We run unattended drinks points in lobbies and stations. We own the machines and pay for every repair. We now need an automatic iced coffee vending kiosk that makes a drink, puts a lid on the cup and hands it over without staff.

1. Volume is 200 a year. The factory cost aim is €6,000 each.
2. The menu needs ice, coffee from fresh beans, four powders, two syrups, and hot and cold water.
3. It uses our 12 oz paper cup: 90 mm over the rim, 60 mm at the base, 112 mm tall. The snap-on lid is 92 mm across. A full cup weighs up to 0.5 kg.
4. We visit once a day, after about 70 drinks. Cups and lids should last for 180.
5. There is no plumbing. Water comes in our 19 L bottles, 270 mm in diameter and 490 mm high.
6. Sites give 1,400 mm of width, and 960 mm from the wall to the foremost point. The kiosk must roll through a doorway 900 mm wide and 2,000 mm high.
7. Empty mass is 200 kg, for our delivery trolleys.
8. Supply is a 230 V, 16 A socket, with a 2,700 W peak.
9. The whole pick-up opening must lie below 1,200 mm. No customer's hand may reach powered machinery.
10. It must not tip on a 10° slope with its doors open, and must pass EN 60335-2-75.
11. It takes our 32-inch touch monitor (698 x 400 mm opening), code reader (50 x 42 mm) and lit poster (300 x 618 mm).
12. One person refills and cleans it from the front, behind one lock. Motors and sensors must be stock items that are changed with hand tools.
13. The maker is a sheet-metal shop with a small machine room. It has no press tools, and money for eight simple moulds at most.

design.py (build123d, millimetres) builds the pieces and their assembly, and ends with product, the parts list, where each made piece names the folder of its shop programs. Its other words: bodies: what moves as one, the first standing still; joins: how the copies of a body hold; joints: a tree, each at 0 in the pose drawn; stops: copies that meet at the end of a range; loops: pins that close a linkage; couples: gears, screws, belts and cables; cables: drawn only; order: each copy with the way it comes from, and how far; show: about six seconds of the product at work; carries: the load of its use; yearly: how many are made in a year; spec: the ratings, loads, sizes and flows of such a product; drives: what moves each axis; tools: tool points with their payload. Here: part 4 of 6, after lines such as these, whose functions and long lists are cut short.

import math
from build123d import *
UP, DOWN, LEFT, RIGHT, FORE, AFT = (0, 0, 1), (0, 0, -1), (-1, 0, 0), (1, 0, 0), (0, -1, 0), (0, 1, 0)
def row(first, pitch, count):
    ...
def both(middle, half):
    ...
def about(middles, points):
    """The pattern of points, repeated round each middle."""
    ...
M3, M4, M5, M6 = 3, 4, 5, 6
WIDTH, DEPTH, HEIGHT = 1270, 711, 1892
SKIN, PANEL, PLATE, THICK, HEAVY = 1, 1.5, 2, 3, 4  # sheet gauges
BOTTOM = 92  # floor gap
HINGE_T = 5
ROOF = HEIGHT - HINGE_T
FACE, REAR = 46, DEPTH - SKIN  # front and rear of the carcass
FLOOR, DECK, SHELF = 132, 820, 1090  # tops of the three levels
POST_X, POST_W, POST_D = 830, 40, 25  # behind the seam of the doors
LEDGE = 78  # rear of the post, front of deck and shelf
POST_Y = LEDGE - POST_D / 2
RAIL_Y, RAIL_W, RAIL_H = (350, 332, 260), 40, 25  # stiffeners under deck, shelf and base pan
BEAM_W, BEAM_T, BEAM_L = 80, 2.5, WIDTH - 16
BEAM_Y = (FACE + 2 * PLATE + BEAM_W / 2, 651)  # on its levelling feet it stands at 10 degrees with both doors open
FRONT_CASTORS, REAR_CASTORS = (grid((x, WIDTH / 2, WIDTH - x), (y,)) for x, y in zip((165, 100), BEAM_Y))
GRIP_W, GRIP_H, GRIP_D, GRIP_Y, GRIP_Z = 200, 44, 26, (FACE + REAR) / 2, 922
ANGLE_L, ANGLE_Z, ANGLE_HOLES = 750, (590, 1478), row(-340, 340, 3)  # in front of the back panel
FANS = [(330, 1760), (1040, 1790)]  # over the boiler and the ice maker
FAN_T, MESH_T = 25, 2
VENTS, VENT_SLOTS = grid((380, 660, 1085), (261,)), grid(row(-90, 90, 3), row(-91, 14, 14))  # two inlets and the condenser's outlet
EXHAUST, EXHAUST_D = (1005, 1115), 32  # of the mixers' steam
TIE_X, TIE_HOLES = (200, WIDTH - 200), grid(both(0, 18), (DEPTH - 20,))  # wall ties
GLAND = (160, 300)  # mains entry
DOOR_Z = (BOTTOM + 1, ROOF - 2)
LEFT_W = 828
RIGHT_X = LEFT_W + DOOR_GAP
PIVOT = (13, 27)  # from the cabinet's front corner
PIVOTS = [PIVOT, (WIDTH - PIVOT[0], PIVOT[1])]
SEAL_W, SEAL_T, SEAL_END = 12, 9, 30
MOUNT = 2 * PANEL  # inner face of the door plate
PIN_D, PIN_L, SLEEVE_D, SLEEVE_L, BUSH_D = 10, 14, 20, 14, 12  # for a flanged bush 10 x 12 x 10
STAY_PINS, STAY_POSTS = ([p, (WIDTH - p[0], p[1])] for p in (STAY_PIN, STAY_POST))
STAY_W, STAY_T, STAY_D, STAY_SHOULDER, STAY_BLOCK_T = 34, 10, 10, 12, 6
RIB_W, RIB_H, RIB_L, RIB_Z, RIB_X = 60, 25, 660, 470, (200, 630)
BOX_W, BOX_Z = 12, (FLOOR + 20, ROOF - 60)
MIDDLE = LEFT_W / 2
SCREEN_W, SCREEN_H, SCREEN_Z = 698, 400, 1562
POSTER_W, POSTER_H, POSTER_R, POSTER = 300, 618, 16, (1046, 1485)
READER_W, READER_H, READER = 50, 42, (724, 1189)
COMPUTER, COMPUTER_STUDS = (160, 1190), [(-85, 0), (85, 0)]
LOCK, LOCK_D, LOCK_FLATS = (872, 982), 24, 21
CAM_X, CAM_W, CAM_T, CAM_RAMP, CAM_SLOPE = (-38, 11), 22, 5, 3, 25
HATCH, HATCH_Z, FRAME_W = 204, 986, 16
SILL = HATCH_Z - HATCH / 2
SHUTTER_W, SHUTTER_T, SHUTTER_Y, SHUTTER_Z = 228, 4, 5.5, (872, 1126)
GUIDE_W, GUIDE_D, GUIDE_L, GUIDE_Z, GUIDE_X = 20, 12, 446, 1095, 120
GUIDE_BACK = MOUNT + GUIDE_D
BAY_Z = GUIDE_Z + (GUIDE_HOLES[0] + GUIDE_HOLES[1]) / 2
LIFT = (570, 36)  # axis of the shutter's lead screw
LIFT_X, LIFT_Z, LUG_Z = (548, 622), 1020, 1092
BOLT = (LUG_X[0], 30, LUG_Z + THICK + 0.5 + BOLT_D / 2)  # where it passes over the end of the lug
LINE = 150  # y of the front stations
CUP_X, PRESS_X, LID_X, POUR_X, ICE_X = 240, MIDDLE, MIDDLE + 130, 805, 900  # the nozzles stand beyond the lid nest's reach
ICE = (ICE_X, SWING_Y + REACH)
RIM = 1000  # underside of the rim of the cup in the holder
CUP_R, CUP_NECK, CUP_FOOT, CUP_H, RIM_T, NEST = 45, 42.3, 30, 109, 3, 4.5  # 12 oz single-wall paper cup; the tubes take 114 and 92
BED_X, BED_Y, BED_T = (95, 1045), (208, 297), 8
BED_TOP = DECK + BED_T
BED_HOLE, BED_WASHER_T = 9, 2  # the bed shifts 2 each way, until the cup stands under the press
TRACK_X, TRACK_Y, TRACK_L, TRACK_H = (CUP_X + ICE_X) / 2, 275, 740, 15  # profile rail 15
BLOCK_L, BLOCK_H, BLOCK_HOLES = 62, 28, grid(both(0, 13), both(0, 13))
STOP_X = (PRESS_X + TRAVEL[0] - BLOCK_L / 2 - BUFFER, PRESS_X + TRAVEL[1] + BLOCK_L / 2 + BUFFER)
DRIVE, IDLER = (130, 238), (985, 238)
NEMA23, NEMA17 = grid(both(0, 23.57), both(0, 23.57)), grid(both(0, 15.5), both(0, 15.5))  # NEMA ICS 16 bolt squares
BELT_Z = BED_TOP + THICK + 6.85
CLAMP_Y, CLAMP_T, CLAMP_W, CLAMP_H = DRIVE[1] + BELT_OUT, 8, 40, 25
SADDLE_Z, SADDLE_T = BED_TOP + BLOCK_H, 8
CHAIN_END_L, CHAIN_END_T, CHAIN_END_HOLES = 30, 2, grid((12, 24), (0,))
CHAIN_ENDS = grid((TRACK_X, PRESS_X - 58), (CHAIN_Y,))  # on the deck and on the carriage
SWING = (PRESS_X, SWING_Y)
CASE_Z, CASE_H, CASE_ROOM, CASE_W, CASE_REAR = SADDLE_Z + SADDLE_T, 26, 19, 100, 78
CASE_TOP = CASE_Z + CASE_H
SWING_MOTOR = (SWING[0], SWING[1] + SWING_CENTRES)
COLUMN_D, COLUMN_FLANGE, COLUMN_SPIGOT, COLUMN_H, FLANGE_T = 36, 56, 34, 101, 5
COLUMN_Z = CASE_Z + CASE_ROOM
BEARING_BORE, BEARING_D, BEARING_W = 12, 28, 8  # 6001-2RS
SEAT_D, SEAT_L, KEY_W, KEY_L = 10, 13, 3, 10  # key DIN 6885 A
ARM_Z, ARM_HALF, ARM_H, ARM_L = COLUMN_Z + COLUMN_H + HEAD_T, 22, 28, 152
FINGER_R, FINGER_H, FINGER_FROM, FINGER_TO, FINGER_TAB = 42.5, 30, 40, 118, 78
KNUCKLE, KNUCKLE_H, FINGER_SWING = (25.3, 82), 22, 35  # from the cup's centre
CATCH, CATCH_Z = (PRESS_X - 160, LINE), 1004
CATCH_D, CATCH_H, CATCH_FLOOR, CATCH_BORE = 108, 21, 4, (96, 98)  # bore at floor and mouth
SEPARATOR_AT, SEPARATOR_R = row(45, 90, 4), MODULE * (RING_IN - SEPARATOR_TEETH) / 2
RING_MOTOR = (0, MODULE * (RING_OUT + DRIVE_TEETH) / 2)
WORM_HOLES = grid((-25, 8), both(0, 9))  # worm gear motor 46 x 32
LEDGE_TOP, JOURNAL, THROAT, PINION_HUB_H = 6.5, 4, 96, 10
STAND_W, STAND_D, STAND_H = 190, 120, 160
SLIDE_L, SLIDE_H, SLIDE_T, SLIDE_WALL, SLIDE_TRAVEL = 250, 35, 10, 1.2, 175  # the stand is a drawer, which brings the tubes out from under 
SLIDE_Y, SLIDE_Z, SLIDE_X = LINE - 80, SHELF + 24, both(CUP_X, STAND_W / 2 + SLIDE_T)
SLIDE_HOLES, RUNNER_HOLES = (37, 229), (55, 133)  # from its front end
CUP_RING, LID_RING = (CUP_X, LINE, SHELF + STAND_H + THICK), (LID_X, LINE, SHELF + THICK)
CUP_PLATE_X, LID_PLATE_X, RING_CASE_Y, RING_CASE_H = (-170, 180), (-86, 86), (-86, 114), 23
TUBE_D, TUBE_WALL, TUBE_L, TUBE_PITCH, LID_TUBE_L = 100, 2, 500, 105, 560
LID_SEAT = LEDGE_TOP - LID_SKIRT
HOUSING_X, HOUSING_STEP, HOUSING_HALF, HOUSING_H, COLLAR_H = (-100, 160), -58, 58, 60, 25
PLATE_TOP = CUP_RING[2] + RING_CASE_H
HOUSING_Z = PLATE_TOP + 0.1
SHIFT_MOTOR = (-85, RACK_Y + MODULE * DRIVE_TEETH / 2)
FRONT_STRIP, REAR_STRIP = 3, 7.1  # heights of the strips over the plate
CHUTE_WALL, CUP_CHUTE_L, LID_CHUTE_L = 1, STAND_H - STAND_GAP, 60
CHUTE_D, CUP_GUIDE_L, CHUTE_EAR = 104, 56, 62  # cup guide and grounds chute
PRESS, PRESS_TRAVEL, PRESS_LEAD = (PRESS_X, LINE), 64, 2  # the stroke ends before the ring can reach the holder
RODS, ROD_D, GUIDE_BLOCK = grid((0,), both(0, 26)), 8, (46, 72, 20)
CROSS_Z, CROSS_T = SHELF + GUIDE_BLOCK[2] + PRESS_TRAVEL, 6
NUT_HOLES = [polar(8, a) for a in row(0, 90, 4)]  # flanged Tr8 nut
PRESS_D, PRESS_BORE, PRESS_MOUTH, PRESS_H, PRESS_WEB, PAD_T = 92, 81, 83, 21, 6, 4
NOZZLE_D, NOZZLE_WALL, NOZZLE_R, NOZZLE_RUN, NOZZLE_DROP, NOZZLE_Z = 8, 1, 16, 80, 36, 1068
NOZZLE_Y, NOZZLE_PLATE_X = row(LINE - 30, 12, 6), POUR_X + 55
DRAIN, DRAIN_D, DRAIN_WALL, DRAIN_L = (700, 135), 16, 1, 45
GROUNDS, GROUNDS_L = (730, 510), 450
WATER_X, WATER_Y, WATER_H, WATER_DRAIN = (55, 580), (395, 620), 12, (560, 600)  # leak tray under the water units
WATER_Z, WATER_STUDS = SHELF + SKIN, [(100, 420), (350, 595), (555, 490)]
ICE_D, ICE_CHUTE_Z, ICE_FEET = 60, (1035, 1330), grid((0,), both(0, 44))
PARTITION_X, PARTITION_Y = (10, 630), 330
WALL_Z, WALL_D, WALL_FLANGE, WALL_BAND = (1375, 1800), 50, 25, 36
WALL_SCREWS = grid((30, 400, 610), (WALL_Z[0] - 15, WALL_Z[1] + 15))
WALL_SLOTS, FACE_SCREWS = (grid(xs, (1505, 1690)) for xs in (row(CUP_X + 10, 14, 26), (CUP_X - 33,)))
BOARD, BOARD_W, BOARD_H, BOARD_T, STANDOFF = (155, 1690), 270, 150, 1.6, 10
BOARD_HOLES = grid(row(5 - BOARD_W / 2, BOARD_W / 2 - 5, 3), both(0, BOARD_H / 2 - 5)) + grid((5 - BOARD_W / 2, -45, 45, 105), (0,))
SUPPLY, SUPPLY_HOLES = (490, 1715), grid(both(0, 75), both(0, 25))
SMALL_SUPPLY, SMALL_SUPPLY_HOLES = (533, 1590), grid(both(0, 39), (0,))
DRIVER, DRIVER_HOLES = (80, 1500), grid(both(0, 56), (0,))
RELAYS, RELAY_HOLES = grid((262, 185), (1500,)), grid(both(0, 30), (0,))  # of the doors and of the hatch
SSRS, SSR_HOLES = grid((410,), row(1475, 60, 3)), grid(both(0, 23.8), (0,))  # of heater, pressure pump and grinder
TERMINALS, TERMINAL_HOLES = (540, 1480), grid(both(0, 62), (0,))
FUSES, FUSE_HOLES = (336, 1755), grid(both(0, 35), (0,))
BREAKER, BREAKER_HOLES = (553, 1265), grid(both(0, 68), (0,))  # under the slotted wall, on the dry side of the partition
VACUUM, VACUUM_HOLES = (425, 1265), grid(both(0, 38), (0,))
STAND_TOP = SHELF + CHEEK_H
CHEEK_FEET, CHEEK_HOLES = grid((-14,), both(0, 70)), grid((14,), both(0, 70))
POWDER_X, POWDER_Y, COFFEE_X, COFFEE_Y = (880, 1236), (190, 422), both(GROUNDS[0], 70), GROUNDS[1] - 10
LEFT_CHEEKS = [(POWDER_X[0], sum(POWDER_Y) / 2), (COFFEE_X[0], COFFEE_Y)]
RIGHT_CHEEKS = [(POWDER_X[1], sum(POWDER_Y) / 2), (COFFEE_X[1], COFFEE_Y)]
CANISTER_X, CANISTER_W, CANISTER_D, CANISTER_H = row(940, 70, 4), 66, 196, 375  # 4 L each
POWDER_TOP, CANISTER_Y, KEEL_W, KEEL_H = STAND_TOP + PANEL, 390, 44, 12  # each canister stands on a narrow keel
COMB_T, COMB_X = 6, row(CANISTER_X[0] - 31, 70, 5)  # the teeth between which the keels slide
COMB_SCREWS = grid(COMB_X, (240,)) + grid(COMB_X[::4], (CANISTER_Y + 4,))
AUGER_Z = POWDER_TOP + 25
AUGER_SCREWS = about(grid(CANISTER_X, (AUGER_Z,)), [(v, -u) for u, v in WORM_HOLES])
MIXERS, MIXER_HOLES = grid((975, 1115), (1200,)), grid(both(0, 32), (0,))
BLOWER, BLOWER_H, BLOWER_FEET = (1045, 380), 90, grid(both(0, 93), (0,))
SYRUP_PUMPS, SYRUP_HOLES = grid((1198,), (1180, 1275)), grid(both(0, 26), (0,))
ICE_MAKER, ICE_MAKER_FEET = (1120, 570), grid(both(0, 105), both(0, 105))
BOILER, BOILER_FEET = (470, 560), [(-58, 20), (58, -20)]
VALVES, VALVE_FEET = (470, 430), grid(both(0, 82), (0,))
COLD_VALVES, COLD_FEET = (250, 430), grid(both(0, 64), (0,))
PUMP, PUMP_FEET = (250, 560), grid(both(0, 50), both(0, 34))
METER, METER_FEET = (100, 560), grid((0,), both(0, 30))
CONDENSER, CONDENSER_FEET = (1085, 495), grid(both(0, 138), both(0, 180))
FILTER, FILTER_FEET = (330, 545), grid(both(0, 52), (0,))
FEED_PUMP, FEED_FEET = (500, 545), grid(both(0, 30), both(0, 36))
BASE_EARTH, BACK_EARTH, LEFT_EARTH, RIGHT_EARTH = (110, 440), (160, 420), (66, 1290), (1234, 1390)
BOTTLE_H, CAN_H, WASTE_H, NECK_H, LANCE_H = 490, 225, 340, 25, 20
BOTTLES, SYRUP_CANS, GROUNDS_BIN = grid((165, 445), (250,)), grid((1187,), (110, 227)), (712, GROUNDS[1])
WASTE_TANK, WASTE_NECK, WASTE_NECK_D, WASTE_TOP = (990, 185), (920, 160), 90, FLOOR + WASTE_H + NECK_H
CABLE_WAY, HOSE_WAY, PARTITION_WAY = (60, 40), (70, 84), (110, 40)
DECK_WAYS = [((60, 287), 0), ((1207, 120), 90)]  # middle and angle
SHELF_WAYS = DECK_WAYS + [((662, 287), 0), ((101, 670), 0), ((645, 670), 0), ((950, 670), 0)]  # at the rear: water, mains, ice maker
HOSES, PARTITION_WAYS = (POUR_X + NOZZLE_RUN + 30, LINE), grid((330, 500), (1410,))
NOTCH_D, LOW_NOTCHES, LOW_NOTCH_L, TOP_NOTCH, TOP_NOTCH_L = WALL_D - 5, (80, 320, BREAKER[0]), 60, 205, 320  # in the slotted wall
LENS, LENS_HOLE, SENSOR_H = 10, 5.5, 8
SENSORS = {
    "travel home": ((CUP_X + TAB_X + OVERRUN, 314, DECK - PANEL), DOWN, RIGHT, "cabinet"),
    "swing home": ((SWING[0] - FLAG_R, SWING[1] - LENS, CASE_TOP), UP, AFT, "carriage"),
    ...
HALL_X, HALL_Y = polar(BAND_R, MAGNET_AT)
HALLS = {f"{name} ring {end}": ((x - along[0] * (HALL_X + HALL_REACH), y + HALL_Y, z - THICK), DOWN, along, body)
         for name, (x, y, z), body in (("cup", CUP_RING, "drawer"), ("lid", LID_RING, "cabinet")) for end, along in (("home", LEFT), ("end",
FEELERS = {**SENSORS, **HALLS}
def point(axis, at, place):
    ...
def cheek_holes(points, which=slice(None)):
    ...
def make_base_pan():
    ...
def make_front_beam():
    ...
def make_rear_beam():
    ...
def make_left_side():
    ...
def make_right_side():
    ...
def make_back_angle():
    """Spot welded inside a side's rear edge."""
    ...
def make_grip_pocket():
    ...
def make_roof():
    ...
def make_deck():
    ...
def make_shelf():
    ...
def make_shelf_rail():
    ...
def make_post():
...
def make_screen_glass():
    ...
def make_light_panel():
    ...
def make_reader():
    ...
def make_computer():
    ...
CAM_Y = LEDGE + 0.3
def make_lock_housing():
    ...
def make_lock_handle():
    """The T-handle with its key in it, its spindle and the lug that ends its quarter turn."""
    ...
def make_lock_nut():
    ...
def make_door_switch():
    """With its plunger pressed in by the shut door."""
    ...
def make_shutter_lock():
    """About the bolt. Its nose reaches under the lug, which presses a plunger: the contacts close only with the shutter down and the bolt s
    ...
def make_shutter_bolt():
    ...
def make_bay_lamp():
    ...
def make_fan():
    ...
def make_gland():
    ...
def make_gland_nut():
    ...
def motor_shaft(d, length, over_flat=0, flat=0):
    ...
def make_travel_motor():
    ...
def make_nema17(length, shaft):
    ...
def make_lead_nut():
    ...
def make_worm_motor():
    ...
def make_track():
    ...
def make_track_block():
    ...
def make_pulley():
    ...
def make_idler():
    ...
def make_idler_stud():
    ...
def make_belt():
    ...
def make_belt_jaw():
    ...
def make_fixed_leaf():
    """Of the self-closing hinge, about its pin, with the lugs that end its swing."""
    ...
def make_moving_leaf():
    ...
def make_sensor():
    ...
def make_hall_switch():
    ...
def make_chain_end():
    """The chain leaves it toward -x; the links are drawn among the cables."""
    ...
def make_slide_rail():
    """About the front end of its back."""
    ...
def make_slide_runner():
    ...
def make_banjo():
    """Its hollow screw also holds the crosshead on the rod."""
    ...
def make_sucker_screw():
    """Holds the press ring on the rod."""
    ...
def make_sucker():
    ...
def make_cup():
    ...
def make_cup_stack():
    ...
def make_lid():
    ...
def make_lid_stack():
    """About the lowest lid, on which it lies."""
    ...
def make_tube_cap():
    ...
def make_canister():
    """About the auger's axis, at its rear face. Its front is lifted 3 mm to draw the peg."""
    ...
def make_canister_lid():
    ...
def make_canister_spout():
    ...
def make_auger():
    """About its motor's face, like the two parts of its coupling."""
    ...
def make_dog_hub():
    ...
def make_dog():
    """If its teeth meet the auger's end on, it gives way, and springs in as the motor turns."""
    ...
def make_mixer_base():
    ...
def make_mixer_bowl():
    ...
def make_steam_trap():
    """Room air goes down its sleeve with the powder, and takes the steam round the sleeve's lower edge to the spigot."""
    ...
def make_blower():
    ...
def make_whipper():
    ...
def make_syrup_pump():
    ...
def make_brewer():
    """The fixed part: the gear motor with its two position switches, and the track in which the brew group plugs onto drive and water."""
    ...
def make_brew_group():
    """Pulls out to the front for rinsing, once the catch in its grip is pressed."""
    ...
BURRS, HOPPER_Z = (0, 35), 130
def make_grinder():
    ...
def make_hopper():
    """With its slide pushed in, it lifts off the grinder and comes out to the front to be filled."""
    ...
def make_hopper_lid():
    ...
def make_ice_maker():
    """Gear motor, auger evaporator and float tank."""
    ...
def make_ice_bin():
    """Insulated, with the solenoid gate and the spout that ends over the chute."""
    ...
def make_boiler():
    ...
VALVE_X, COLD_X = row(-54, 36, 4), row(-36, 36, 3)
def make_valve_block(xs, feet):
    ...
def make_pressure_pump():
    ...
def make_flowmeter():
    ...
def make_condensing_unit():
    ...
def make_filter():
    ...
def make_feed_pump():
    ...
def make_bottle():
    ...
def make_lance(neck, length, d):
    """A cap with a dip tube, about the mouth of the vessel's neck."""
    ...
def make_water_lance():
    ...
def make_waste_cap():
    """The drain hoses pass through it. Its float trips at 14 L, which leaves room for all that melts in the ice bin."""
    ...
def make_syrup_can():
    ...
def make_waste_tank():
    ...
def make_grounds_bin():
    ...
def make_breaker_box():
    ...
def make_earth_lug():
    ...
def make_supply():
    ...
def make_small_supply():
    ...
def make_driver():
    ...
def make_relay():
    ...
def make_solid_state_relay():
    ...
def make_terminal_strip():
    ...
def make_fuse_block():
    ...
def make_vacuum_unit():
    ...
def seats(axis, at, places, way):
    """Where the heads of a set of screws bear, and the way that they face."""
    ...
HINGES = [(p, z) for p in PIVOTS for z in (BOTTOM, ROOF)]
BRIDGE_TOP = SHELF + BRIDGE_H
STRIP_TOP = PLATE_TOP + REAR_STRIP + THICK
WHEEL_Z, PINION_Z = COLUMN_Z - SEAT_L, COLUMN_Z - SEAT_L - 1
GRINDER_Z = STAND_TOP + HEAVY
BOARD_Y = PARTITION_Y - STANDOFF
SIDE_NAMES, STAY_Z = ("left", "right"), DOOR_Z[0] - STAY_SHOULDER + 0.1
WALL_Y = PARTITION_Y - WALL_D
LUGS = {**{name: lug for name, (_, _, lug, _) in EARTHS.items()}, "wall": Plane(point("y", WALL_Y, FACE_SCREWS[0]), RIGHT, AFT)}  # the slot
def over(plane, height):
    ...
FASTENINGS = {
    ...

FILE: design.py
    "comb": ("Long tapping screw", "cabinet", seats("z", POWDER_TOP + COMB_T, COMB_SCREWS, UP)),
    "grinder plate": ("Tapping screw", "cabinet", seats("z", GRINDER_Z, cheek_holes(CHEEK_HOLES, slice(1, 2)), UP)),
    "auger motors": ("Button screw M3x6", "cabinet", seats("y", POWDER_Y[1], AUGER_SCREWS, FORE)),
    "mixers and pumps": ("Tapping screw", "cabinet", seats("y", POWDER_Y[0] - THICK, about(MIXERS, MIXER_HOLES) + about(SYRUP_PUMPS, SYRUP_HOLES), FORE)),
    "standoffs": ("Standoff", "cabinet", seats("y", PARTITION_Y, about([BOARD], BOARD_HOLES), FORE)),
    "board": ("Button screw M3x6", "cabinet", seats("y", BOARD_Y - BOARD_T, about([BOARD], BOARD_HOLES), FORE)),
    "supply washers": ("Washer M4", "cabinet", seats("y", PARTITION_Y + PANEL, about([SUPPLY], SUPPLY_HOLES), AFT)),
    "supply": ("Button screw M4x5", "cabinet", seats("y", PARTITION_Y + PANEL + WASHER4_T, about([SUPPLY], SUPPLY_HOLES), AFT)),
    "small supply": ("Button screw M3x4", "cabinet", seats("y", PARTITION_Y + PANEL, about([SMALL_SUPPLY], SMALL_SUPPLY_HOLES), AFT)),
    "electrics": ("Tapping screw", "cabinet", seats("y", PARTITION_Y - THICK, ELECTRIC_SCREWS, FORE)),
    "slotted wall": ("Tapping screw", "cabinet", seats("y", PARTITION_Y - SKIN, WALL_SCREWS, FORE)),
    "face screws": ("Button screw M4x8", "cabinet", seats("y", WALL_Y - SKIN, FACE_SCREWS, FORE)),
    "face nuts": ("Flange nut", "cabinet", over(LUGS["wall"], 0.8) + seats("y", WALL_Y, FACE_SCREWS[1:], AFT)),
    **{name: ("Cap screw M3x12", body, [(tuple(Vector(at) + Vector(way) * SENSOR_H), way)]) for name, (at, way, _, body) in FEELERS.items()},
}

# Sheet that is too thin for a thread has clinch nuts: for each fastening, the depth from its heads to the nuts.
CLINCHED = {
    "Roof": {"upper hinges": HINGE_T + SKIN, "wall ties": THICK + SKIN},
    "Front beam": {"lower hinges": HINGE_T + BEAM_T, "front castors": CASTOR_PLATE + BEAM_T},
    "Rear beam": {"rear castors": CASTOR_PLATE + BEAM_T},
    "Base pan": {"base units": THICK + PANEL},
    "Deck": {"bed": BED_WASHER_T + BED_T + PANEL, "rail cover": SKIN + PANEL, "fixed chain end": CHAIN_END_T + PANEL, "travel home": SENSOR_H + PANEL},
    "Shelf": {name: foot + PLATE for name, foot in {
        "cup guide": PLATE, "lid floor": THICK, "guide block": GUIDE_BLOCK[2], "press bridge": PLATE, "ice chute": PLATE, "ice maker": THICK, "brewer": THICK,
        "blower": THICK, "powder cheeks": PANEL, "coffee cheeks": PANEL, "cup dropped": SENSOR_H, "cup served": SENSOR_H}.items()},
    "Nest bracket": {"lid nest": CATCH_FLOOR + HEAVY},
    "Partition": {"standoffs": PANEL},
    "Cup floor": {"cup floor": 2 * THICK},
    "Press bridge": {"press up": SENSOR_H + PLATE, "press down": SENSOR_H + PLATE},
    "Lift bracket": {"shutter buffer": PLATE, "shutter shut": SENSOR_H + PLATE, "shutter open": SENSOR_H + PLATE},
}


def nuts_of(name, depth):
    piece, body, places = FASTENINGS[name]
    size = {"Standoff": "M3", "Buffer": "M4"}.get(piece) or piece.split()[-1][:2]
    return f"Clinch nut {size}", body, [(tuple(Vector(at) - Vector(way) * depth), tuple(-c for c in way)) for at, way in places]


FASTENINGS.update({f"{name} nuts": nuts_of(name, depth) for depths in CLINCHED.values() for name, depth in depths.items()})


def fitted(piece):
    return [Plane(at, z_dir=way).location for kind, _, places in FASTENINGS.values() if kind == piece for at, way in places]


def on_wall(place, y=0):
    return Pos(place[0], y, place[1])


FLIP, HALF_TURN, QUARTER = Rot(180, 0, 0), Rot(0, 0, 180), Rot(0, 0, 90)
RINGS = (CUP_RING, LID_RING)

if __name__ == "__main__":
    sides = [Pos(0, GRIP_Y, 0), Pos(WIDTH, GRIP_Y, 0) * HALF_TURN]
    corner_castors = [Pos(*p, BOTTOM) * Rot(0, 0, a) for p, a in zip(FRONT_CASTORS[::2] + REAR_CASTORS[::2], (0, -90, 0, 0))]
    middle_castors = [Pos(WIDTH / 2, y, BOTTOM) * HALF_TURN for y in BEAM_Y]
    pivots = [Pos(*p, z) * (FLIP if z == ROOF else Location()) for p, z in HINGES]
    door_pivots = [Pos(*p, z) * turn for p in PIVOTS for z, turn in zip(DOOR_Z, (Location(), FLIP))]
    hinge_plates = [Pos(*p, z - HINGE_T * (z == BOTTOM)) * (Location() if p == PIVOT else Pos(0, 0, HINGE_T) * Rot(0, 180, 0)) for p, z in HINGES]
    mirrored = lambda x, y, z, middle=MIDDLE: [Pos(middle - x, y, z), Pos(middle + x, y, z) * Rot(0, 180, 0)]
    swing, swing_motor = Pos(*SWING, COLUMN_Z) * QUARTER, Pos(*SWING_MOTOR, CASE_TOP) * FLIP
    bearings = [Pos(*SWING, z) for z in (COLUMN_Z, COLUMN_Z + COLUMN_H - BEARING_W)]
    holder, knuckle = Pos(*PRESS, RIM - FINGER_H / 2), Pos(PRESS_X + KNUCKLE[0], LINE + KNUCKLE[1], RIM - FINGER_H)
    ring_motors = [Pos(*ring) * Pos(*RING_MOTOR, -THICK) * HALF_TURN for ring in RINGS]
    separators = lambda ring: [Pos(*ring) * Rot(0, 0, a) * Pos(SEPARATOR_R, 0) for a in SEPARATOR_AT]
    worm_motors = [*ring_motors, Pos(CUP_X, LINE, STRIP_TOP) * Pos(*SHIFT_MOTOR) * FLIP]
    auger_motors = [Plane((x, POWDER_Y[1] + PANEL, AUGER_Z), DOWN, FORE).location for x in CANISTER_X]
    canisters = [Pos(x, CANISTER_Y, AUGER_Z) for x in CANISTER_X]
    mixers = [on_wall(p, POWDER_Y[0]) for p in MIXERS]
    slides = mirrored(STAND_W / 2 + SLIDE_T, SLIDE_Y, SLIDE_Z, CUP_X)
    hinge_edges = lambda z: mirrored(WIDTH / 2, 0, z, WIDTH / 2)
    pivot_inset = PANEL + SLEEVE_L + HEAVY / 2
    housing, hopper = Pos(CUP_X, LINE, HOUSING_Z), Pos(*GROUNDS, GRINDER_Z + HOPPER_Z) * Pos(*BURRS)
    lift_motor, press_motor = Pos(*LIFT, LIFT_Z) * Rot(0, 0, -90), Pos(*PRESS, BRIDGE_TOP) * FLIP * HALF_TURN
    worm_motor, worm_shaft, lead_nut = make_worm_motor(), motor_shaft(6, 14, 5.5, 11), make_lead_nut()

    def copies(places, piece):
        return [place * piece for place in places]

    assembly = Compound(children=[
        Location() * make_base_pan(),  # Base pan-1
        Pos(0, 0, BOTTOM) * make_front_beam(),  # Front beam-1
        Pos(0, 0, BOTTOM) * make_rear_beam(),  # Rear beam-1
        Location() * make_left_side(),  # Left side-1
        Location() * make_right_side(),  # Right side-1
        *copies([p for z in ANGLE_Z for p in mirrored(WIDTH / 2 - SKIN, REAR, z, WIDTH / 2)], make_back_angle()),  # Back angle
        *copies([p * Plane((SKIN, 0, GRIP_Z), AFT, RIGHT).location for p in sides], make_grip_pocket()),  # Grip pocket
        Location() * make_deck(),  # Deck-1
        Location() * make_shelf(),  # Shelf-1
        *copies([Pos(WIDTH / 2, y, z) for y, z in zip(RAIL_Y, (DECK - PANEL, SHELF - PLATE, FLOOR - PANEL))], make_shelf_rail()),  # Shelf rail
        Pos(POST_X, POST_Y, 0) * make_post(),  # Post-1
        Location() * make_partition(),  # Partition-1
        Location() * make_roof(),  # Roof-1
        Pos(0, REAR, 0) * make_back_panel(),  # Back panel-1
        Pos(0, PARTITION_Y, 0) * make_slotted_wall(),  # Slotted wall-1
        Pos(0, PARTITION_Y, 0) * make_wall_band(),  # Wall band-1
        *copies(corner_castors, make_levelling_castor()),  # Levelling castor
        *copies(corner_castors, make_levelling_wheel()),  # Levelling castor wheel
        *copies(corner_castors, make_levelling_foot()),  # Levelling castor foot
        *copies(middle_castors, make_swivel_castor()),  # Swivel castor
        *copies(middle_castors, make_swivel_wheel()),  # Swivel castor wheel
        *copies([Pos(0, 0, z) for z in (BOTTOM, ROOF - SEAL_W)], make_door_seal()),  # Door seal
        *copies([on_wall(p, REAR - MESH_T) for p in FANS], make_fan()),  # Fan
        *copies([on_wall(p, REAR) for p in FANS], make_fan_screen()),  # Fan screen
        *copies([on_wall(p, REAR) for p in VENTS], make_vent_screen()),  # Vent screen
        on_wall(EXHAUST, REAR) * make_exhaust(),  # Exhaust spigot-1
        *copies([Pos(x, 0, ROOF) for x in TIE_X], make_wall_tie()),  # Wall tie
        on_wall(GLAND, REAR) * make_gland(),  # Cable gland-1
        on_wall(GLAND, REAR) * make_gland_nut(),  # Gland nut-1
        *copies(hinge_plates, make_hinge_plate()),  # Hinge plate
        *copies(pivots, make_hinge_pin()),  # Hinge pin
        *copies([p * Pos(0, 0, PANEL) for p in door_pivots], make_pivot_sleeve()),  # Pivot sleeve
        *copies(door_pivots, make_bush()),  # Pivot bush
        *copies(hinge_edges(DOOR_Z[0] + pivot_inset) + hinge_edges(DOOR_Z[1] - pivot_inset), make_pivot_plate()),  # Pivot plate
        *copies(hinge_edges(sum(DOOR_Z) / 2), make_seal_rail()),  # Seal rail
        *copies(hinge_edges(sum(DOOR_Z) / 2), make_side_seal()),  # Side seal
        Location() * make_left_door(),  # Left door-1
        Location() * make_right_door(),  # Right door-1
        *copies([p for a, b in ((0, LEFT_W), (RIGHT_X, WIDTH)) for p in mirrored((b - a) / 2, 0, sum(DOOR_Z) / 2, (a + b) / 2)], make_door_stile()),  # Door stile
        *copies([Pos(LEFT_W - 2 * PANEL, 0, sum(BOX_Z) / 2) * Rot(0, 180, 0), Pos(RIGHT_X + PANEL, 0, sum(BOX_Z) / 2)], make_stile_cover()),  # Stile cover
        Location() * make_door_plate(),  # Door plate-1
        *copies([Plane((*pin, STAY_Z), Vector(post) - Vector(pin), UP).location for pin, post in zip(STAY_PINS, STAY_POSTS)], make_door_stay()),  # Door stay
        *copies([Pos(*p, DOOR_Z[0] + PANEL) for p in STAY_PINS] + [Pos(*p, BOTTOM + BEAM_T) for p in STAY_POSTS], make_stay_block()),  # Stay block
        *copies([Pos(x + 16, 0, DOOR_Z[0] + PANEL + STAY_BLOCK_T) for x, _ in STAY_PINS], make_stay_gusset()),  # Stay gusset
        *copies([Pos(x, PANEL, RIB_Z) for x in RIB_X], make_door_rib()),  # Door rib
        Pos(LEFT_W - PANEL, 0, 0) * make_door_lip(),  # Door lip-1
        Pos(MIDDLE, 0, SCREEN_Z) * make_screen_chassis(),  # Screen chassis-1
        Pos(MIDDLE, 0, SCREEN_Z) * make_screen_glass(),  # Screen glass-1
        on_wall(READER) * make_reader(),  # Code reader-1
        on_wall(COMPUTER) * make_computer(),  # Computer-1
        on_wall(POSTER, PANEL) * make_poster_pane(),  # Poster pane-1
        on_wall(POSTER, PANEL + THICK) * make_light_panel(),  # Light panel-1
        on_wall(LOCK) * make_lock_housing(),  # Lock housing-1
        on_wall(LOCK) * make_lock_handle(),  # Lock handle-1
        on_wall(LOCK) * make_lock_nut(),  # Lock nut-1
        Plane(point("y", CAM_Y + CAM_T, LOCK), RIGHT, FORE).location * make_lock_cam(),  # Lock cam-1
        *copies([Pos(x, 0, 0) for x in both(POST_X, POST_W / 2 + 4)], make_door_switch()),  # Door switch
        Pos(MIDDLE, 0, HATCH_Z) * make_hatch_frame(),  # Hatch frame-1
        Pos(0, SHUTTER_Y, 0) * make_shutter(),  # Shutter-1
        Pos(MIDDLE, SHUTTER_Y, SILL + 8) * make_shutter_tab(),  # Shutter tab-1
        *copies(mirrored(GUIDE_X, MOUNT, GUIDE_Z), make_shutter_guide()),  # Shutter guide
        Pos(MIDDLE, MOUNT, SHUTTER_Z[0]) * make_shutter_stop(),  # Shutter stop-1
        Location() * make_shutter_lug(),  # Shutter lug-1
        Pos(0, SHUTTER_Y, 0) * make_pane_strip(),  # Pane strip-1
        Pos(*BOLT) * make_shutter_lock(),  # Shutter lock-1
        Pos(*BOLT) * make_shutter_bolt(),  # Shutter bolt-1
        Location() * make_lift_bracket(),  # Lift bracket-1
        lift_motor * make_nema17(40, 8),  # Shutter motor-1
        lift_motor * motor_shaft(8, 300),  # Shutter lead screw-1
        Pos(*LIFT, LUG_Z) * lead_nut,  # Shutter nut-1
        *copies(mirrored(GUIDE_X, GUIDE_BACK, BAY_Z), make_bay_cheek()),  # Bay cheek
        Pos(MIDDLE, 0, SILL) * make_bay_sill(),  # Bay sill-1
        Pos(MIDDLE, LEDGE, SHELF - 16) * make_bay_lamp(),  # Bay lamp-1
        Pos(0, 0, DECK) * make_bed(),  # Bed-1
        Pos(TRACK_X, TRACK_Y, BED_TOP) * make_track(),  # Profile rail-1
        Pos(PRESS_X, TRACK_Y, BED_TOP) * make_track_block(),  # Rail carriage-1
        *copies([Pos(x, TRACK_Y, BED_TOP) * turn for x, turn in zip(STOP_X, (Location(), HALF_TURN))], make_travel_stop()),  # Travel stop
        Pos(*DRIVE, DECK) * QUARTER * make_travel_motor(),  # Travel motor-1
        Pos(*DRIVE, DECK) * motor_shaft(6.35, 21, 5.85, 19),  # Travel motor shaft-1
        Pos(*DRIVE, BELT_Z) * make_pulley(),  # Pulley-1
        Pos(*IDLER, BED_TOP) * make_tensioner(),  # Tensioner-1
        Pos(*IDLER, BELT_Z) * make_idler_stud(),  # Idler stud-1
        Pos(*IDLER, BELT_Z) * make_idler(),  # Idler-1
        Pos(*DRIVE, BELT_Z) * make_belt(),  # Belt-1
        Pos(PRESS_X, CLAMP_Y, SADDLE_Z) * make_belt_block(),  # Belt block-1
        Pos(PRESS_X, CLAMP_Y, SADDLE_Z) * make_belt_jaw(),  # Belt jaw-1
        Pos(*SWING, SADDLE_Z) * make_saddle(),  # Saddle-1
        Location() * make_rail_cover(),  # Rail cover-1
        Location() * make_chain_trough(),  # Chain trough-1
        Pos(*SWING, CASE_TOP) * make_chain_driver(),  # Chain driver-1
        *copies([Pos(*end, z) for end, z in zip(CHAIN_ENDS, (DECK, CASE_TOP + THICK))], make_chain_end()),  # Chain end
        Location() * make_nest_bracket(),  # Nest bracket-1
        Pos(*CATCH, CATCH_Z) * make_lid_nest(),  # Lid nest-1
        Pos(*SWING, CASE_Z) * make_gear_case(),  # Gear case-1
        Pos(*SWING, COLUMN_Z) * make_column(),  # Column-1
        *copies(bearings, make_outer_ring()),  # Bearing outer ring
        *copies(bearings, make_inner_ring()),  # Bearing inner ring
        Pos(*SWING, COLUMN_Z + BEARING_W) * make_bearing_spacer(),  # Bearing spacer-1
        swing * make_swing_shaft(),  # Swing shaft-1
        swing * make_key(),  # Key-1
        swing * Pos(0, 0, -SEAT_L) * make_swing_wheel(),  # Swing wheel-1
        Pos(*SWING, WHEEL_Z - 1) * make_washer(4.3, 15, 1),  # Wheel washer-1
        swing_motor * HALF_TURN * make_nema17(48, 5),  # Swing motor-1
        swing_motor * HALF_TURN * QUARTER * motor_shaft(5, 24, 4.5, 20),  # Swing motor shaft-1
        Pos(*SWING_MOTOR, PINION_Z) * QUARTER * make_swing_pinion(),  # Swing pinion-1
        Pos(*SWING, ARM_Z) * make_arm(),  # Arm-1
        *copies([holder * Rot(0, 180, 0), holder], make_finger()),  # Finger
        knuckle * make_fixed_leaf(),  # Fixed hinge leaf-1
        knuckle * make_moving_leaf(),  # Moving hinge leaf-1
        *copies([Pos(*PRESS, RIM), Pos(*CUP_RING) * Pos(0, 0, LEDGE_TOP)], make_cup()),  # Cup
        *copies([Pos(*PRESS, RIM), Pos(*LID_RING) * Pos(0, 0, LID_SEAT)], make_lid()),  # Lid
        Pos(CUP_X, LINE, SHELF) * make_cup_stand(),  # Cup stand-1
        Pos(CUP_X, LINE, SHELF + STAND_H - CUP_CHUTE_L) * make_cup_chute(),  # Cup chute-1
        Pos(CUP_X, LINE - STAND_D / 2, SHELF) * make_stand_face(),  # Stand face-1
        *copies(slides, make_slide_rail()),  # Slide rail
        *copies(slides, make_slide_runner()),  # Slide runner
        *copies([Pos(x, SLIDE_Y + sum(SLIDE_HOLES) / 2, SHELF) * turn for x, turn in zip(SLIDE_X, (Location(), HALF_TURN))], make_slide_angle()),  # Slide angle
        Pos(CUP_X, LINE, SHELF + PLATE - CUP_GUIDE_L) * make_cup_guide(),  # Cup guide-1
        *copies([Pos(CUP_X, LINE, SHELF) * Rot(0, 0, 45), Pos(*GROUNDS, DECK - PANEL - PLATE)], make_chute_flange()),  # Chute flange
        Pos(*CUP_RING) * make_cup_floor(),  # Cup floor-1
        Pos(*CUP_RING) * make_dispenser_plate(),  # Dispenser plate-1
        housing * make_tube_housing(),  # Tube housing-1
        *copies([housing * Pos(*p, HOUSING_H) for p in TUBES], make_cup_tube()),  # Cup tube

        Pos(CUP_X + TUBE_PITCH, LINE, PLATE_TOP + CUP_H) * make_cup_stack(),  # Cup stack-1
        Pos(CUP_X, LINE, PLATE_TOP + FRONT_STRIP) * make_front_strip(),  # Front strip-1
        Pos(CUP_X, LINE, PLATE_TOP + REAR_STRIP) * make_rear_strip(),  # Rear strip-1
        Pos(*LID_RING) * make_lid_floor(),  # Lid floor-1
        Pos(LID_X, LINE, SHELF - LID_CHUTE_L) * make_lid_chute(),  # Lid chute-1
        Pos(*LID_RING) * make_lid_housing(),  # Lid housing-1
        Pos(*LID_RING) * Pos(0, 0, RING_CASE_H) * make_lid_tube(),  # Lid tube-1
        Pos(*LID_RING) * Pos(0, 0, RING_CASE_H + LID_TUBE_L) * make_tube_cap(),  # Tube cap-1
        Pos(*LID_RING) * Pos(0, 0, LID_SEAT) * make_lid_stack(),  # Lid stack-1
        *copies([Pos(*ring) for ring in RINGS], make_ring_gear()),  # Ring gear
        *copies([Pos(*ring) * Pos(HALL_X, HALL_Y, 0.1) for ring in RINGS], make_magnet()),  # Ring magnet
        *copies(separators(CUP_RING), make_separator()),  # Separator
        *copies(separators(LID_RING), make_lid_separator()),  # Lid separator
        *copies(worm_motors, worm_motor),  # Gear motor
        *copies(worm_motors, worm_shaft),  # Gear motor shaft
        *copies([p * Pos(0, 0, THICK + 0.2) for p in worm_motors], make_drive_pinion()),  # Drive pinion
        Pos(*PRESS, SHELF) * make_guide_block(),  # Guide block-1
        Pos(*PRESS, SHELF) * make_press_bridge(),  # Press bridge-1
        press_motor * make_nema17(40, 8),  # Press motor-1
        press_motor * motor_shaft(8, 100),  # Press lead screw-1
        Pos(*PRESS, CROSS_Z + CROSS_T) * FLIP * lead_nut,  # Press nut-1
        Pos(*PRESS, CROSS_Z) * make_crosshead(),  # Crosshead-1
        *copies([Pos(*p, SHELF - PLATE) for p in about([PRESS], RODS)], make_press_rod()),  # Press rod
        Pos(*PRESS, SHELF - PLATE - PRESS_H) * make_press_ring(),  # Press ring-1
        Pos(*PRESS, SHELF - PLATE - PRESS_H - PAD_T) * make_press_pad(),  # Press pad-1
        *copies(fitted("Banjo"), make_banjo()),  # Banjo
        *copies(fitted("Suction cup screw"), make_sucker_screw()),  # Suction cup screw
        *copies(fitted("Suction cup screw"), make_sucker()),  # Suction cup
        on_wall(VACUUM, PARTITION_Y) * make_vacuum_unit(),  # Vacuum unit-1
        Pos(NOZZLE_PLATE_X, LINE, SHELF - PLATE) * make_nozzle_plate(),  # Nozzle plate-1
        *copies([Pos(POUR_X, y, NOZZLE_Z) for y in NOZZLE_Y], make_nozzle()),  # Nozzle
        Pos(*DRAIN, DECK) * make_drip_tray(),  # Drip tray-1
        Pos(*ICE, DECK) * make_ice_tray(),  # Ice tray-1
        Pos(*WATER_DRAIN, SHELF) * make_leak_tray(),  # Leak tray-1
        *copies([Pos(*p, z + SKIN - DRAIN_L) for p, z in ((DRAIN, DECK), (ICE, DECK), (WATER_DRAIN, SHELF))], make_drain()),  # Drain
        Pos(*PRESS, DECK + SKIN) * make_grille(),  # Grille-1
        Pos(*GROUNDS, SHELF - 1 - GROUNDS_L) * make_grounds_chute(),  # Grounds chute-1
        Pos(*ICE, SHELF) * make_ice_flange(),  # Ice flange-1
        Pos(*ICE, ICE_CHUTE_Z[0]) * make_ice_chute(),  # Ice chute-1
        *copies([Pos(*p, SHELF) for p in LEFT_CHEEKS] + [Pos(*p, SHELF) * HALF_TURN for p in RIGHT_CHEEKS], make_stand_cheek()),  # Stand cheek
        Location() * make_powder_panel(),  # Powder panel-1
        Pos(0, 0, POWDER_TOP) * make_canister_comb(),  # Canister comb-1
        Pos(*GROUNDS, STAND_TOP) * make_grinder_plate(),  # Grinder plate-1
        *copies(canisters, make_canister()),  # Canister
        *copies(canisters, make_canister_lid()),  # Canister lid
        *copies([p * Rot(0, a, 0) for p, a in zip(canisters, (-18, 18) * 2)], make_canister_spout()),  # Canister spout
        *copies(auger_motors, make_auger()),  # Auger
        *copies(auger_motors, worm_motor),  # Auger motor
        *copies(auger_motors, worm_shaft),  # Auger motor shaft
        *copies(auger_motors, make_dog_hub()),  # Coupling hub
        *copies(auger_motors, make_dog()),  # Coupling dog
        *copies(mixers, make_mixer_base()),  # Mixer motor
        *copies(mixers, make_mixer_bowl()),  # Mixer bowl
        *copies(mixers, make_whipper()),  # Whipper
        *copies(mixers, make_steam_trap()),  # Steam trap
        Pos(*BLOWER, SHELF) * make_blower(),  # Steam blower-1
        *copies([on_wall(p, POWDER_Y[0]) for p in SYRUP_PUMPS], make_syrup_pump()),  # Syrup pump
        Pos(*GROUNDS, SHELF) * make_brewer(),  # Brewer-1
        Pos(*GROUNDS, SHELF) * make_brew_group(),  # Brew group-1
        Pos(*GROUNDS, GRINDER_Z) * make_grinder(),  # Grinder-1
        hopper * make_hopper(),  # Bean hopper-1
        hopper * make_hopper_lid(),  # Hopper lid-1
        Pos(*ICE_MAKER, SHELF) * make_ice_maker(),  # Ice maker-1
        Pos(*ICE_MAKER, SHELF) * make_ice_bin(),  # Ice bin-1
        Pos(*BOILER, WATER_Z) * make_boiler(),  # Boiler-1
        Pos(*VALVES, WATER_Z) * make_valve_block(VALVE_X, VALVE_FEET),  # Valve block-1
        Pos(*COLD_VALVES, WATER_Z) * make_valve_block(COLD_X, COLD_FEET),  # Cold valve block-1
        Pos(*PUMP, WATER_Z) * make_pressure_pump(),  # Pressure pump-1
        Pos(*METER, WATER_Z) * make_flowmeter(),  # Flowmeter-1
        Pos(*CONDENSER, FLOOR) * make_condensing_unit(),  # Condensing unit-1
        Pos(*FILTER, FLOOR) * make_filter(),  # Water filter-1
        Pos(*FEED_PUMP, FLOOR) * make_feed_pump(),  # Feed pump-1
        on_wall(BREAKER, PARTITION_Y) * make_breaker_box(),  # Breaker box-1
        Plane(point("y", PANEL, RIGHT_EARTH), RIGHT, AFT).location * make_earth_washer(),  # Earth washer-1
        *copies([lug.location for lug in LUGS.values()], make_earth_lug()),  # Earth lug
        *copies([Pos(*p, SHELF) * Rot(0, 0, a) for p, a in SHELF_WAYS], make_edge_trim(CABLE_WAY, PLATE)),  # Cable trim
        *copies([Pos(*p, DECK) * Rot(0, 0, a) for p, a in DECK_WAYS], make_edge_trim(CABLE_WAY, PANEL)),  # Deck trim
        *copies([Pos(x, PARTITION_Y, WALL_Z[0]) for x in LOW_NOTCHES], make_notch_trim(LOW_NOTCH_L)),  # Notch trim
        Pos(TOP_NOTCH, PARTITION_Y, WALL_Z[1] + SKIN) * make_notch_trim(TOP_NOTCH_L),  # Long notch trim-1
        Pos(*HOSES, SHELF) * make_edge_trim(HOSE_WAY, PLATE),  # Hose trim-1
        *copies([Plane(point("y", PARTITION_Y, p), RIGHT, FORE).location for p in PARTITION_WAYS], make_edge_trim(PARTITION_WAY, PANEL)),  # Partition trim
        *copies([Pos(*p, FLOOR) for p in BOTTLES], make_bottle()),  # Water bottle
        *copies([Pos(*p, FLOOR) for p in SYRUP_CANS], make_syrup_can()),  # Syrup can
        *copies([Pos(*p, FLOOR + BOTTLE_H) for p in BOTTLES], make_water_lance()),  # Water lance
        *copies([Pos(*p, FLOOR + CAN_H + NECK_H) for p in SYRUP_CANS], make_lance(48, CAN_H + NECK_H - 10, 6)),  # Syrup lance
        Pos(*WASTE_TANK, FLOOR) * make_waste_tank(),  # Waste tank-1
        Pos(*WASTE_NECK, WASTE_TOP) * make_waste_cap(),  # Waste cap-1
        Pos(*GROUNDS_BIN, FLOOR) * make_grounds_bin(),  # Grounds bin-1
        Plane((BOARD[0], BOARD_Y, BOARD[1]), RIGHT, FORE).location * make_control_board(),  # Control board-1
        on_wall(SUPPLY, PARTITION_Y) * make_supply(),  # Power supply-1
        on_wall(SMALL_SUPPLY, PARTITION_Y) * make_small_supply(),  # Screen supply-1
        on_wall(DRIVER, PARTITION_Y) * make_driver(),  # Stepper driver-1
        *copies([on_wall(p, PARTITION_Y) for p in RELAYS], make_relay()),  # Interlock relay
        on_wall(SSRS[0], PARTITION_Y) * make_solid_state_relay(),  # Heater relay-1
        *copies([on_wall(p, PARTITION_Y) for p in SSRS[1:]], make_solid_state_relay()),  # Load relay
        on_wall(FUSES, PARTITION_Y) * make_fuse_block(),  # Fuse block-1
        on_wall(TERMINALS, PARTITION_Y) * make_terminal_strip(),  # Terminal strip-1
        *copies([Plane(at, along, way).location for at, way, along, _ in SENSORS.values()], make_sensor()),  # Sensor
        *copies([Plane(at, along, way).location for at, way, along, _ in HALLS.values()], make_hall_switch()),  # Hall switch
        *copies(fitted("Clinch nut M3"), make_clinch_nut(M3)),  # Clinch nut M3
        *copies(fitted("Clinch nut M4"), make_clinch_nut(M4)),  # Clinch nut M4
        *copies(fitted("Clinch nut M5"), make_clinch_nut(M5)),  # Clinch nut M5
        *copies(fitted("Clinch nut M6"), make_clinch_nut(M6)),  # Clinch nut M6
        *copies(fitted("Weld stud"), make_weld_stud(12)),  # Weld stud
        *copies(fitted("Clinch stud"), make_clinch_stud(10)),  # Clinch stud
        *copies(fitted("Long clinch stud"), make_clinch_stud(20)),  # Long clinch stud
        *copies(fitted("Pane stud"), make_clinch_stud(15)),  # Pane stud
        *copies(fitted("Shoulder screw"), make_shoulder_screw()),  # Shoulder screw
        *copies(fitted("Lock nut M4"), make_nylon_nut(M4)),  # Lock nut M4
        *copies(fitted("Lock nut M5"), make_nylon_nut(M5)),  # Lock nut M5
        *copies(fitted("Knurled nut"), make_knurled_nut()),  # Knurled nut
        *copies(fitted("Washer M4"), make_washer(4.3, 9, WASHER4_T)),  # Washer M4
        *copies(fitted("Bed washer"), make_washer(5.3, 15, BED_WASHER_T)),  # Bed washer
        *copies(fitted("Flange nut"), make_flange_nut()),  # Flange nut
        *copies(fitted("Standoff"), make_standoff()),  # Standoff
        *copies(fitted("Buffer"), make_buffer()),  # Buffer
        *copies(fitted("Set screw"), make_set_screw()),  # Set screw
        *copies(fitted("Sunk screw M3x6"), make_sunk_screw()),  # Sunk screw M3x6
        *copies(fitted("Tapping screw"), make_tapping_screw(9.5)),  # Tapping screw
        *copies(fitted("Long tapping screw"), make_tapping_screw(13)),  # Long tapping screw
        *copies(fitted("Button screw M3x4"), make_button_screw(M3, 4)),  # Button screw M3x4
        *copies(fitted("Button screw M3x6"), make_button_screw(M3, 6)),  # Button screw M3x6
        *copies(fitted("Button screw M4x5"), make_button_screw(M4, 5)),  # Button screw M4x5
        *copies(fitted("Button screw M4x6"), make_button_screw(M4, 6)),  # Button screw M4x6
        *copies(fitted("Button screw M4x8"), make_button_screw(M4, 8)),  # Button screw M4x8
        *copies(fitted("Button screw M4x10"), make_button_screw(M4, 10)),  # Button screw M4x10
        *copies(fitted("Button screw M4x35"), make_button_screw(M4, 35)),  # Button screw M4x35
        *copies(fitted("Button screw M6x12"), make_button_screw(M6, 12)),  # Button screw M6x12
        *copies(fitted("Security screw M6x12"), make_security_screw()),  # Security screw M6x12
        *copies(fitted("Cap screw M3x10"), make_cap_screw(M3, 10)),  # Cap screw M3x10
        *copies(fitted("Cap screw M3x12"), make_cap_screw(M3, 12)),  # Cap screw M3x12
        *copies(fitted("Cap screw M3x16"), make_cap_screw(M3, 16)),  # Cap screw M3x16
        *copies(fitted("Cap screw M4x10"), make_cap_screw(M4, 10)),  # Cap screw M4x10
        *copies(fitted("Cap screw M4x12"), make_cap_screw(M4, 12)),  # Cap screw M4x12
        *copies(fitted("Cap screw M4x16"), make_cap_screw(M4, 16)),  # Cap screw M4x16
        *copies(fitted("Cap screw M4x25"), make_cap_screw(M4, 25)),  # Cap screw M4x25
        *copies(fitted("Cap screw M4x35"), make_cap_screw(M4, 35)),  # Cap screw M4x35
        *copies(fitted("Cap screw M5x12"), make_cap_screw(M5, 12)),  # Cap screw M5x12
        *copies(fitted("Cap screw M5x16"), make_cap_screw(M5, 16)),  # Cap screw M5x16
    ])


# ======== The product: pieces ========

def n(piece, *numbers):
    """Names of a piece's copies; the first one if no number is given."""
    return [f"{piece}-{k}" for k in numbers or (1,)]


def one(*pieces):
    return [f"{piece}-1" for piece in pieces]


def screws(*fastenings):
    """Names of the copies that make up these fastenings."""
    count, found = {}, []
    for name, (piece, _, places) in FASTENINGS.items():
        first = count.get(piece, 0)
        count[piece] = first + len(places)
        if name in fastenings:
            found += n(piece, *row(first + 1, 1, len(places)))
    return found


def sensor_copy(name):
    piece, listed = ("Sensor", SENSORS) if name in SENSORS else ("Hall switch", HALLS)
    return f"{piece}-{list(listed).index(name) + 1}"


def made(material, finish, *pieces):
    return {piece: {"folder": piece.lower().replace(" ", "_"), "material": material, "finish": finish} for piece in pieces}


def bought(name, *parts, **more):
    """parts: piece, grams, finish and, if it has any, threads."""
    return {piece: {"bought": name, "grams": grams, "finish": finish, **({"threads": threads} if threads else {}), **more} for piece, grams, finish, *threads in parts}


PITCH = {M3: 0.5, M4: 0.7, M5: 0.8, M6: 1, 12: 1.75, 20: 1.5, LOCK_D: 1.5}


def thread(d, axis, start, end, place=(0, 0), male=False):
    return {"male": male, "d": d, "pitch": PITCH[d], "from": point(axis, start, place), "to": point(axis, end, place)}


def tapped(d, axis, start, end, places):
    return [thread(d, axis, start, end, place) for place in places]


BLACK, STEEL, STAINLESS, ZINC, ALUMINIUM = "#141414 paint", "steel DC01", "stainless steel 304", "zinc steel", "aluminium"
DARK, WHITE, GREY, BLUE, BROWN = "black plastic", "white plastic", "grey plastic", "#2f8fd0 plastic", "#2e2420 plastic"
NEMA17_THREADS, WORM_THREADS = tapped(M3, "z", 0, -4.5, NEMA17), tapped(M3, "z", 0, -5, WORM_HOLES)
LEAD_NUT_THREADS = tapped(M3, "z", 0, -3.5, NUT_HOLES)

PIECES = {
    **made(STEEL, BLACK, "Base pan", "Front beam", "Rear beam", "Left side", "Right side", "Back angle", "Grip pocket", "Deck", "Shelf", "Shelf rail", "Partition", "Roof", "Back panel",
           "Left door", "Right door", "Door stile", "Stile cover", "Door plate", "Door rib", "Door lip", "Shutter stop"),
    **made("mild steel S235", BLACK, "Post", "Pivot sleeve", "Hinge plate", "Hinge pin", "Stay block"),
    **made("aluminium 6061-T6", "black anodised aluminium", "Door stay"),
    **made("mild steel S235", ZINC, "Lock cam", "Travel stop"),
    **made(STEEL, "#d8d6cf paint", "Slotted wall"),
    **made(STEEL, ZINC, "Tensioner", "Shutter lug", "Lift bracket", "Press bridge"),
    **made(STAINLESS, "stainless steel", "Shutter tab", "Bay cheek", "Bay sill", "Rail cover", "Arm", "Finger", "Cup stand", "Cup chute", "Nozzle", "Nozzle plate",
           "Drip tray", "Ice tray", "Drain", "Grille", "Chute flange", "Grounds chute", "Ice flange", "Ice chute", "Stand cheek", "Powder panel", "Grinder plate"),
    **made("stainless steel 304", "stainless steel", "Press rod"),
    **made("steel C45", "blackened steel", "Swing shaft", "Swing wheel", "Swing pinion"),
    **made("aluminium 6061-T6", ALUMINIUM, "Bed", "Saddle", "Belt block", "Gear case", "Column", "Bearing spacer", "Crosshead", "Press ring"),
    **made("aluminium 5052-H32", ALUMINIUM, "Cup floor", "Lid floor", "Rear strip"),
    **made("acrylic", "clear", "Poster pane", "Cup tube", "Lid tube", "Lid chute"),
    **made("acrylic", DARK, "Hatch frame"),
    **made("acrylic", "#4d50b4 plastic", "Shutter"),
    **made("ABS", BLUE, "Dispenser plate", "Tube housing", "Lid housing"),
    **made("acetal (POM)", WHITE, "Ring gear", "Separator", "Lid separator", "Drive pinion", "Guide block"),
    **made("acetal (POM)", BROWN, "Front strip", "Shutter guide"),
    **made("rubber EPDM", "white rubber", "Press pad"),
    **made("FR4", "green plastic", "Control board"),
    **made(STEEL, BLACK, "Seal rail", "Chain trough", "Wall tie"),
    **made("mild steel S235", BLACK, "Pivot plate", "Stay gusset"),
    **made(STEEL, ZINC, "Pane strip", "Chain driver", "Slide angle"),
    **made(STAINLESS, "stainless steel", "Stand face", "Cup guide", "Leak tray"),
    **made("aluminium 5052-H32", ALUMINIUM, "Nest bracket"),
    **made("acetal (POM)", WHITE, "Lid nest", "Canister comb"),
    **made(STEEL, "#d8d6cf paint", "Wall band"),

    **{f"Cap screw {size}": {"bought": f"ISO4762 {size}"} for size in ("M3x10", "M3x12", "M3x16", "M4x10", "M4x12", "M4x16", "M4x25", "M4x35", "M5x12", "M5x16")},
    **{f"Button screw {size}": {"bought": f"ISO7380 {size}"} for size in ("M3x4", "M3x6", "M4x5", "M4x6", "M4x8", "M4x10", "M4x35", "M6x12")},
    "Sunk screw M3x6": {"bought": "ISO10642 M3x6"},
    "Tapping screw": {"bought": "TAPPING 4.2x9.5"},
    "Long tapping screw": {"bought": "TAPPING 4.2x13"},
    "Set screw": {"bought": "ISO4026 M3x4"},
    **{f"Clinch nut {size}": {"bought": f"CLINCH {size}"} for size in ("M3", "M4", "M5", "M6")},
    "Clinch stud": {"bought": "STUD M4x10"},
    "Long clinch stud": {"bought": "STUD M4x20"},
    "Pane stud": {"bought": "STUD M4x15"},
    "Washer M4": {"bought": "ISO7089 M4"},
    "Earth washer": {"bought": "ISO7089 M6"},
    **{f"Lock nut {size}": {"bought": f"ISO10511 {size}"} for size in ("M4", "M5")},
    "Knurled nut": {"bought": "DIN466 M4"},
    "Ring magnet": {"bought": "MAGNET 3x3"},
    "Bearing outer ring": {"bought": "BEARING 6001"},
    "Bearing inner ring": {"bought": "BEARING 6001"},
    **bought("weld stud M4 x 12, ISO 13918 PT, steel 4.8", ("Weld stud", 1.1, "copper", thread(M4, "z", 1, 12, male=True)), material="mild steel S235"),
    **bought("low-head shoulder screw 10 x 12, M6 x 8", ("Shoulder screw", 11.5, "blackened steel", thread(M6, "z", 0, -8, male=True)), material="alloy steel 42CrMo4"),
    **bought("EPDM edge trim 5 x 4.5, cut to 180", ("Cable trim", 3.5, "black rubber"), material="rubber"),
    **bought("EPDM edge trim 4.5 x 4.5, cut to 180", ("Deck trim", 3.3, "black rubber"), material="rubber"),
    **bought("EPDM clip-on edge trim 4 x 4.5, cut to 140", ("Notch trim", 2.5, "black rubber"), material="rubber"),
    **bought("EPDM clip-on edge trim 4 x 4.5, cut to 400", ("Long notch trim", 7, "black rubber"), material="rubber"),
    **bought("EPDM edge trim 5 x 4.5, cut to 290", ("Hose trim", 5.5, "black rubber"), material="rubber"),
    **bought("EPDM edge trim 4.5 x 4.5, cut to 280", ("Partition trim", 5, "black rubber"), material="rubber"),
    **bought("serrated flange nut M4, class 8", ("Flange nut", 1.3, ZINC, thread(M4, "z", 0, 4.6)), material="mild steel S235"),
    **bought("male-female hexagon standoff M3 x 10 + 6", ("Standoff", 2, "brass", thread(M3, "z", 0, -6, male=True), thread(M3, "z", STANDOFF, STANDOFF - 6)), material="brass C360"),
    **bought("rubber buffer 10 x 10 with stud M4 x 6", ("Buffer", 2, "black rubber", thread(M4, "z", 0, -6, male=True)), material="rubber"),
    **bought("flanged plain bush 10 x 12 x 10, flange 18", ("Pivot bush", 0.7, GREY), material="acetal (POM)"),
    **bought("parallel key DIN 6885 A 3 x 3 x 10", ("Key", 0.7, "steel"), material="steel C45"),
    **bought("washer DIN 9021, 4.3 x 15 x 1", ("Wheel washer", 1.3, ZINC), material="mild steel S235"),
    **bought("heavy washer DIN7349 M5, 15 x 2, zinc steel", ("Bed washer", 2.4, ZINC), material="mild steel S235"),
    **bought("security button screw M6 x 12 with a pin in its socket", ("Security screw M6x12", 3.9, "blackened steel", thread(M6, "z", 0, -12, male=True)), material="alloy steel 42CrMo4"),
    **bought("ring terminal M4 for 2.5 mm2", ("Earth lug", 1.2, "tin"), material="copper"),

    **bought("levelling castor size 60, plate 73 x 73, 250 kg", ("Levelling castor", 520, "#d9d4c4 paint", thread(12, "z", -66, -42, (24, 0))),
             ("Levelling castor wheel", 70, DARK), ("Levelling castor foot", 110, DARK, thread(12, "z", -69, -42, (24, 0), male=True))),
    **bought("swivel castor 64 mm, plate 73 x 73, 150 kg", ("Swivel castor", 360, ZINC), ("Swivel castor wheel", 95, DARK)),
    **bought("self-adhesive EPDM foam strip 12 x 9", ("Door seal", 18, "black rubber"), material="foam"),
    **bought("self-adhesive EPDM foam strip 9 x 8", ("Side seal", 18, "black rubber"), material="foam"),
    **bought("self-adhesive insect screen 276 x 204, mesh 1.2", ("Vent screen", 35, DARK), material="ABS"),
    **bought("insect screen 120 x 120, mesh 1.2, holes 105 x 105", ("Fan screen", 12, DARK), material="ABS"),
    **bought("self-adhesive hose spigot 28 with insect screen", ("Exhaust spigot", 7, DARK), material="ABS"),
    **bought("axial fan 120 x 120 x 25, 24 V 4 W", ("Fan", 172, DARK), material="PBT-GF30"),
    **bought("cable gland M20 x 1.5", ("Cable gland", 10, DARK, thread(20, "y", 0, 9, male=True)), material="PA6"),
    **bought("gland lock nut M20 x 1.5", ("Gland nut", 3, DARK, thread(20, "y", SKIN, SKIN + 6)), material="PA6"),
    **bought("open-frame touch monitor 32 inch, 12 V 55 W", ("Screen chassis", 7400, "dark grey paint"), ("Screen glass", 1600, "#e9e6e2 plastic")),
    **bought("embedded QR code and card reader, USB 5 V 1 W", ("Code reader", 90, "chrome")),
    **bought("fanless Android computer, 12 V 15 W", ("Computer", 450, "dark grey paint")),
    **bought("LED light panel 324 x 688, 12 V 14 W", ("Light panel", 1500, "#ece7e0 plastic")),
    **bought("keyed T-handle quarter-turn lock with detent and end stops", ("Lock housing", 260, "chrome", thread(LOCK_D, "y", 0, 20, male=True)),
             ("Lock handle", 240, "chrome", thread(M6, "y", CAM_Y + CAM_T - 0.2, CAM_Y - 10))),
    **bought("thin lock nut M24 x 1.5", ("Lock nut", 15, ZINC, thread(LOCK_D, "y", PANEL, PANEL + 6)), material="mild steel S235"),
    **bought("plunger door switch with 6 mm travel and a pull-out service position, 24 V 5 A", ("Door switch", 25, DARK)),
    **bought("blue LED bar, 12 V 3 W", ("Bay lamp", 22, "#5a60ff plastic")),
    **bought("reflex sensor with background suppression, set from 5 to 200 mm, 24 V NPN, 10 mA", ("Sensor", 5, DARK)),
    **bought("Hall switch with a screw ear, 10 mT, 24 V NPN, 10 mA", ("Hall switch", 5, DARK)),
    **bought("solenoid guard lock 24 V 12 W, 6 N, throw 12, locked by its spring, with bolt and guard contacts in series", ("Shutter lock", 210, ZINC), ("Shutter bolt", 52, "stainless steel")),
    **bought("partial-extension ball slide 35 x 250, opens 175, 20 kg, with hold-in detent", ("Slide rail", 107, ZINC), ("Slide runner", 81, ZINC)),
    **bought("end bracket of an energy chain 10 x 10 inside, R28, 500 long", ("Chain end", 4, DARK), material="PA6"),
    **bought("silicone suction cup 15 mm, flat, on a hollow screw M5 x 12 with sealing ring", ("Suction cup screw", 3.2, "nickel", thread(M5, "z", 0, -12, male=True)), material="brass C360"),
    **bought("silicone suction cup 15 mm, flat, on a hollow screw M5 x 12 with sealing ring", ("Suction cup", 0.5, "white rubber"), material="silicone"),
    **bought("swivelling push-in banjo for 4 mm tube, hollow screw M5 x 12 with sealing rings", ("Banjo", 9, "nickel", thread(M5, "z", 0, -12, male=True))),
    **bought("diaphragm vacuum unit 24 V 6 W, 0.6 bar, 6 L/min, with vent valve and vacuum switch", ("Vacuum unit", 150, DARK)),

    **bought("profile rail and carriage 15, standard, 740 long", ("Profile rail", 1070, "steel"), ("Rail carriage", 180, "steel", *tapped(M4, "z", BLOCK_H, BLOCK_H - 5, BLOCK_HOLES))),
    **bought("NEMA stepper motor 23, 56 x 56, D shaft 6.35, 1.2 N m, 2.8 A", ("Travel motor", 689, "black paint"), ("Travel motor shaft", 11, "steel")),
    **bought("NEMA stepper motor 17, 42 x 48, D shaft 5, 0.55 N m, 1.5 A", ("Swing motor", 358, "black paint", *NEMA17_THREADS), ("Swing motor shaft", 7, "steel")),
    **bought("lead screw stepper motor 17 x 40, Tr8 x 8, 300 long, 0.4 N m, 1.2 A", ("Shutter motor", 274, "black paint", *NEMA17_THREADS), ("Shutter lead screw", 100, "steel"),
             ("Shutter nut", 14, "brass", *LEAD_NUT_THREADS)),
    **bought("lead screw stepper motor 17 x 40, Tr8 x 2, 100 long, 0.4 N m, 1.2 A", ("Press motor", 274, "black paint", *NEMA17_THREADS), ("Press lead screw", 38, "steel"),
             ("Press nut", 14, "brass", *LEAD_NUT_THREADS)),
    **bought("worm gear motor 24 V 30 rpm, 0.5 N m, 0.4 A, 46 x 32, shaft 6 mm", ("Gear motor", 147, ZINC, *WORM_THREADS), ("Gear motor shaft", 8.6, "steel")),
    **bought("worm gear motor 24 V 100 rpm, 0.18 N m, 0.4 A, 46 x 32, shaft 6 mm", ("Auger motor", 147, ZINC, *WORM_THREADS), ("Auger motor shaft", 8.6, "steel")),
    **bought("timing pulley HTD 3M, 20 teeth, 9 mm belt, bore 6.35", ("Pulley", 11, ALUMINIUM, thread(M3, "x", 7, 3.2, (0, -10))), material="aluminium 6061-T6"),
    **bought("toothed idler HTD 3M, 20 teeth, with ball bearings on a stainless stud M5", ("Idler", 9, ALUMINIUM), ("Idler stud", 5, "stainless steel", thread(M5, "z", -6.85, -17, male=True))),
    **bought("timing belt HTD 1770-3M-9", ("Belt", 38, "black rubber"), material="rubber", flexible=True),
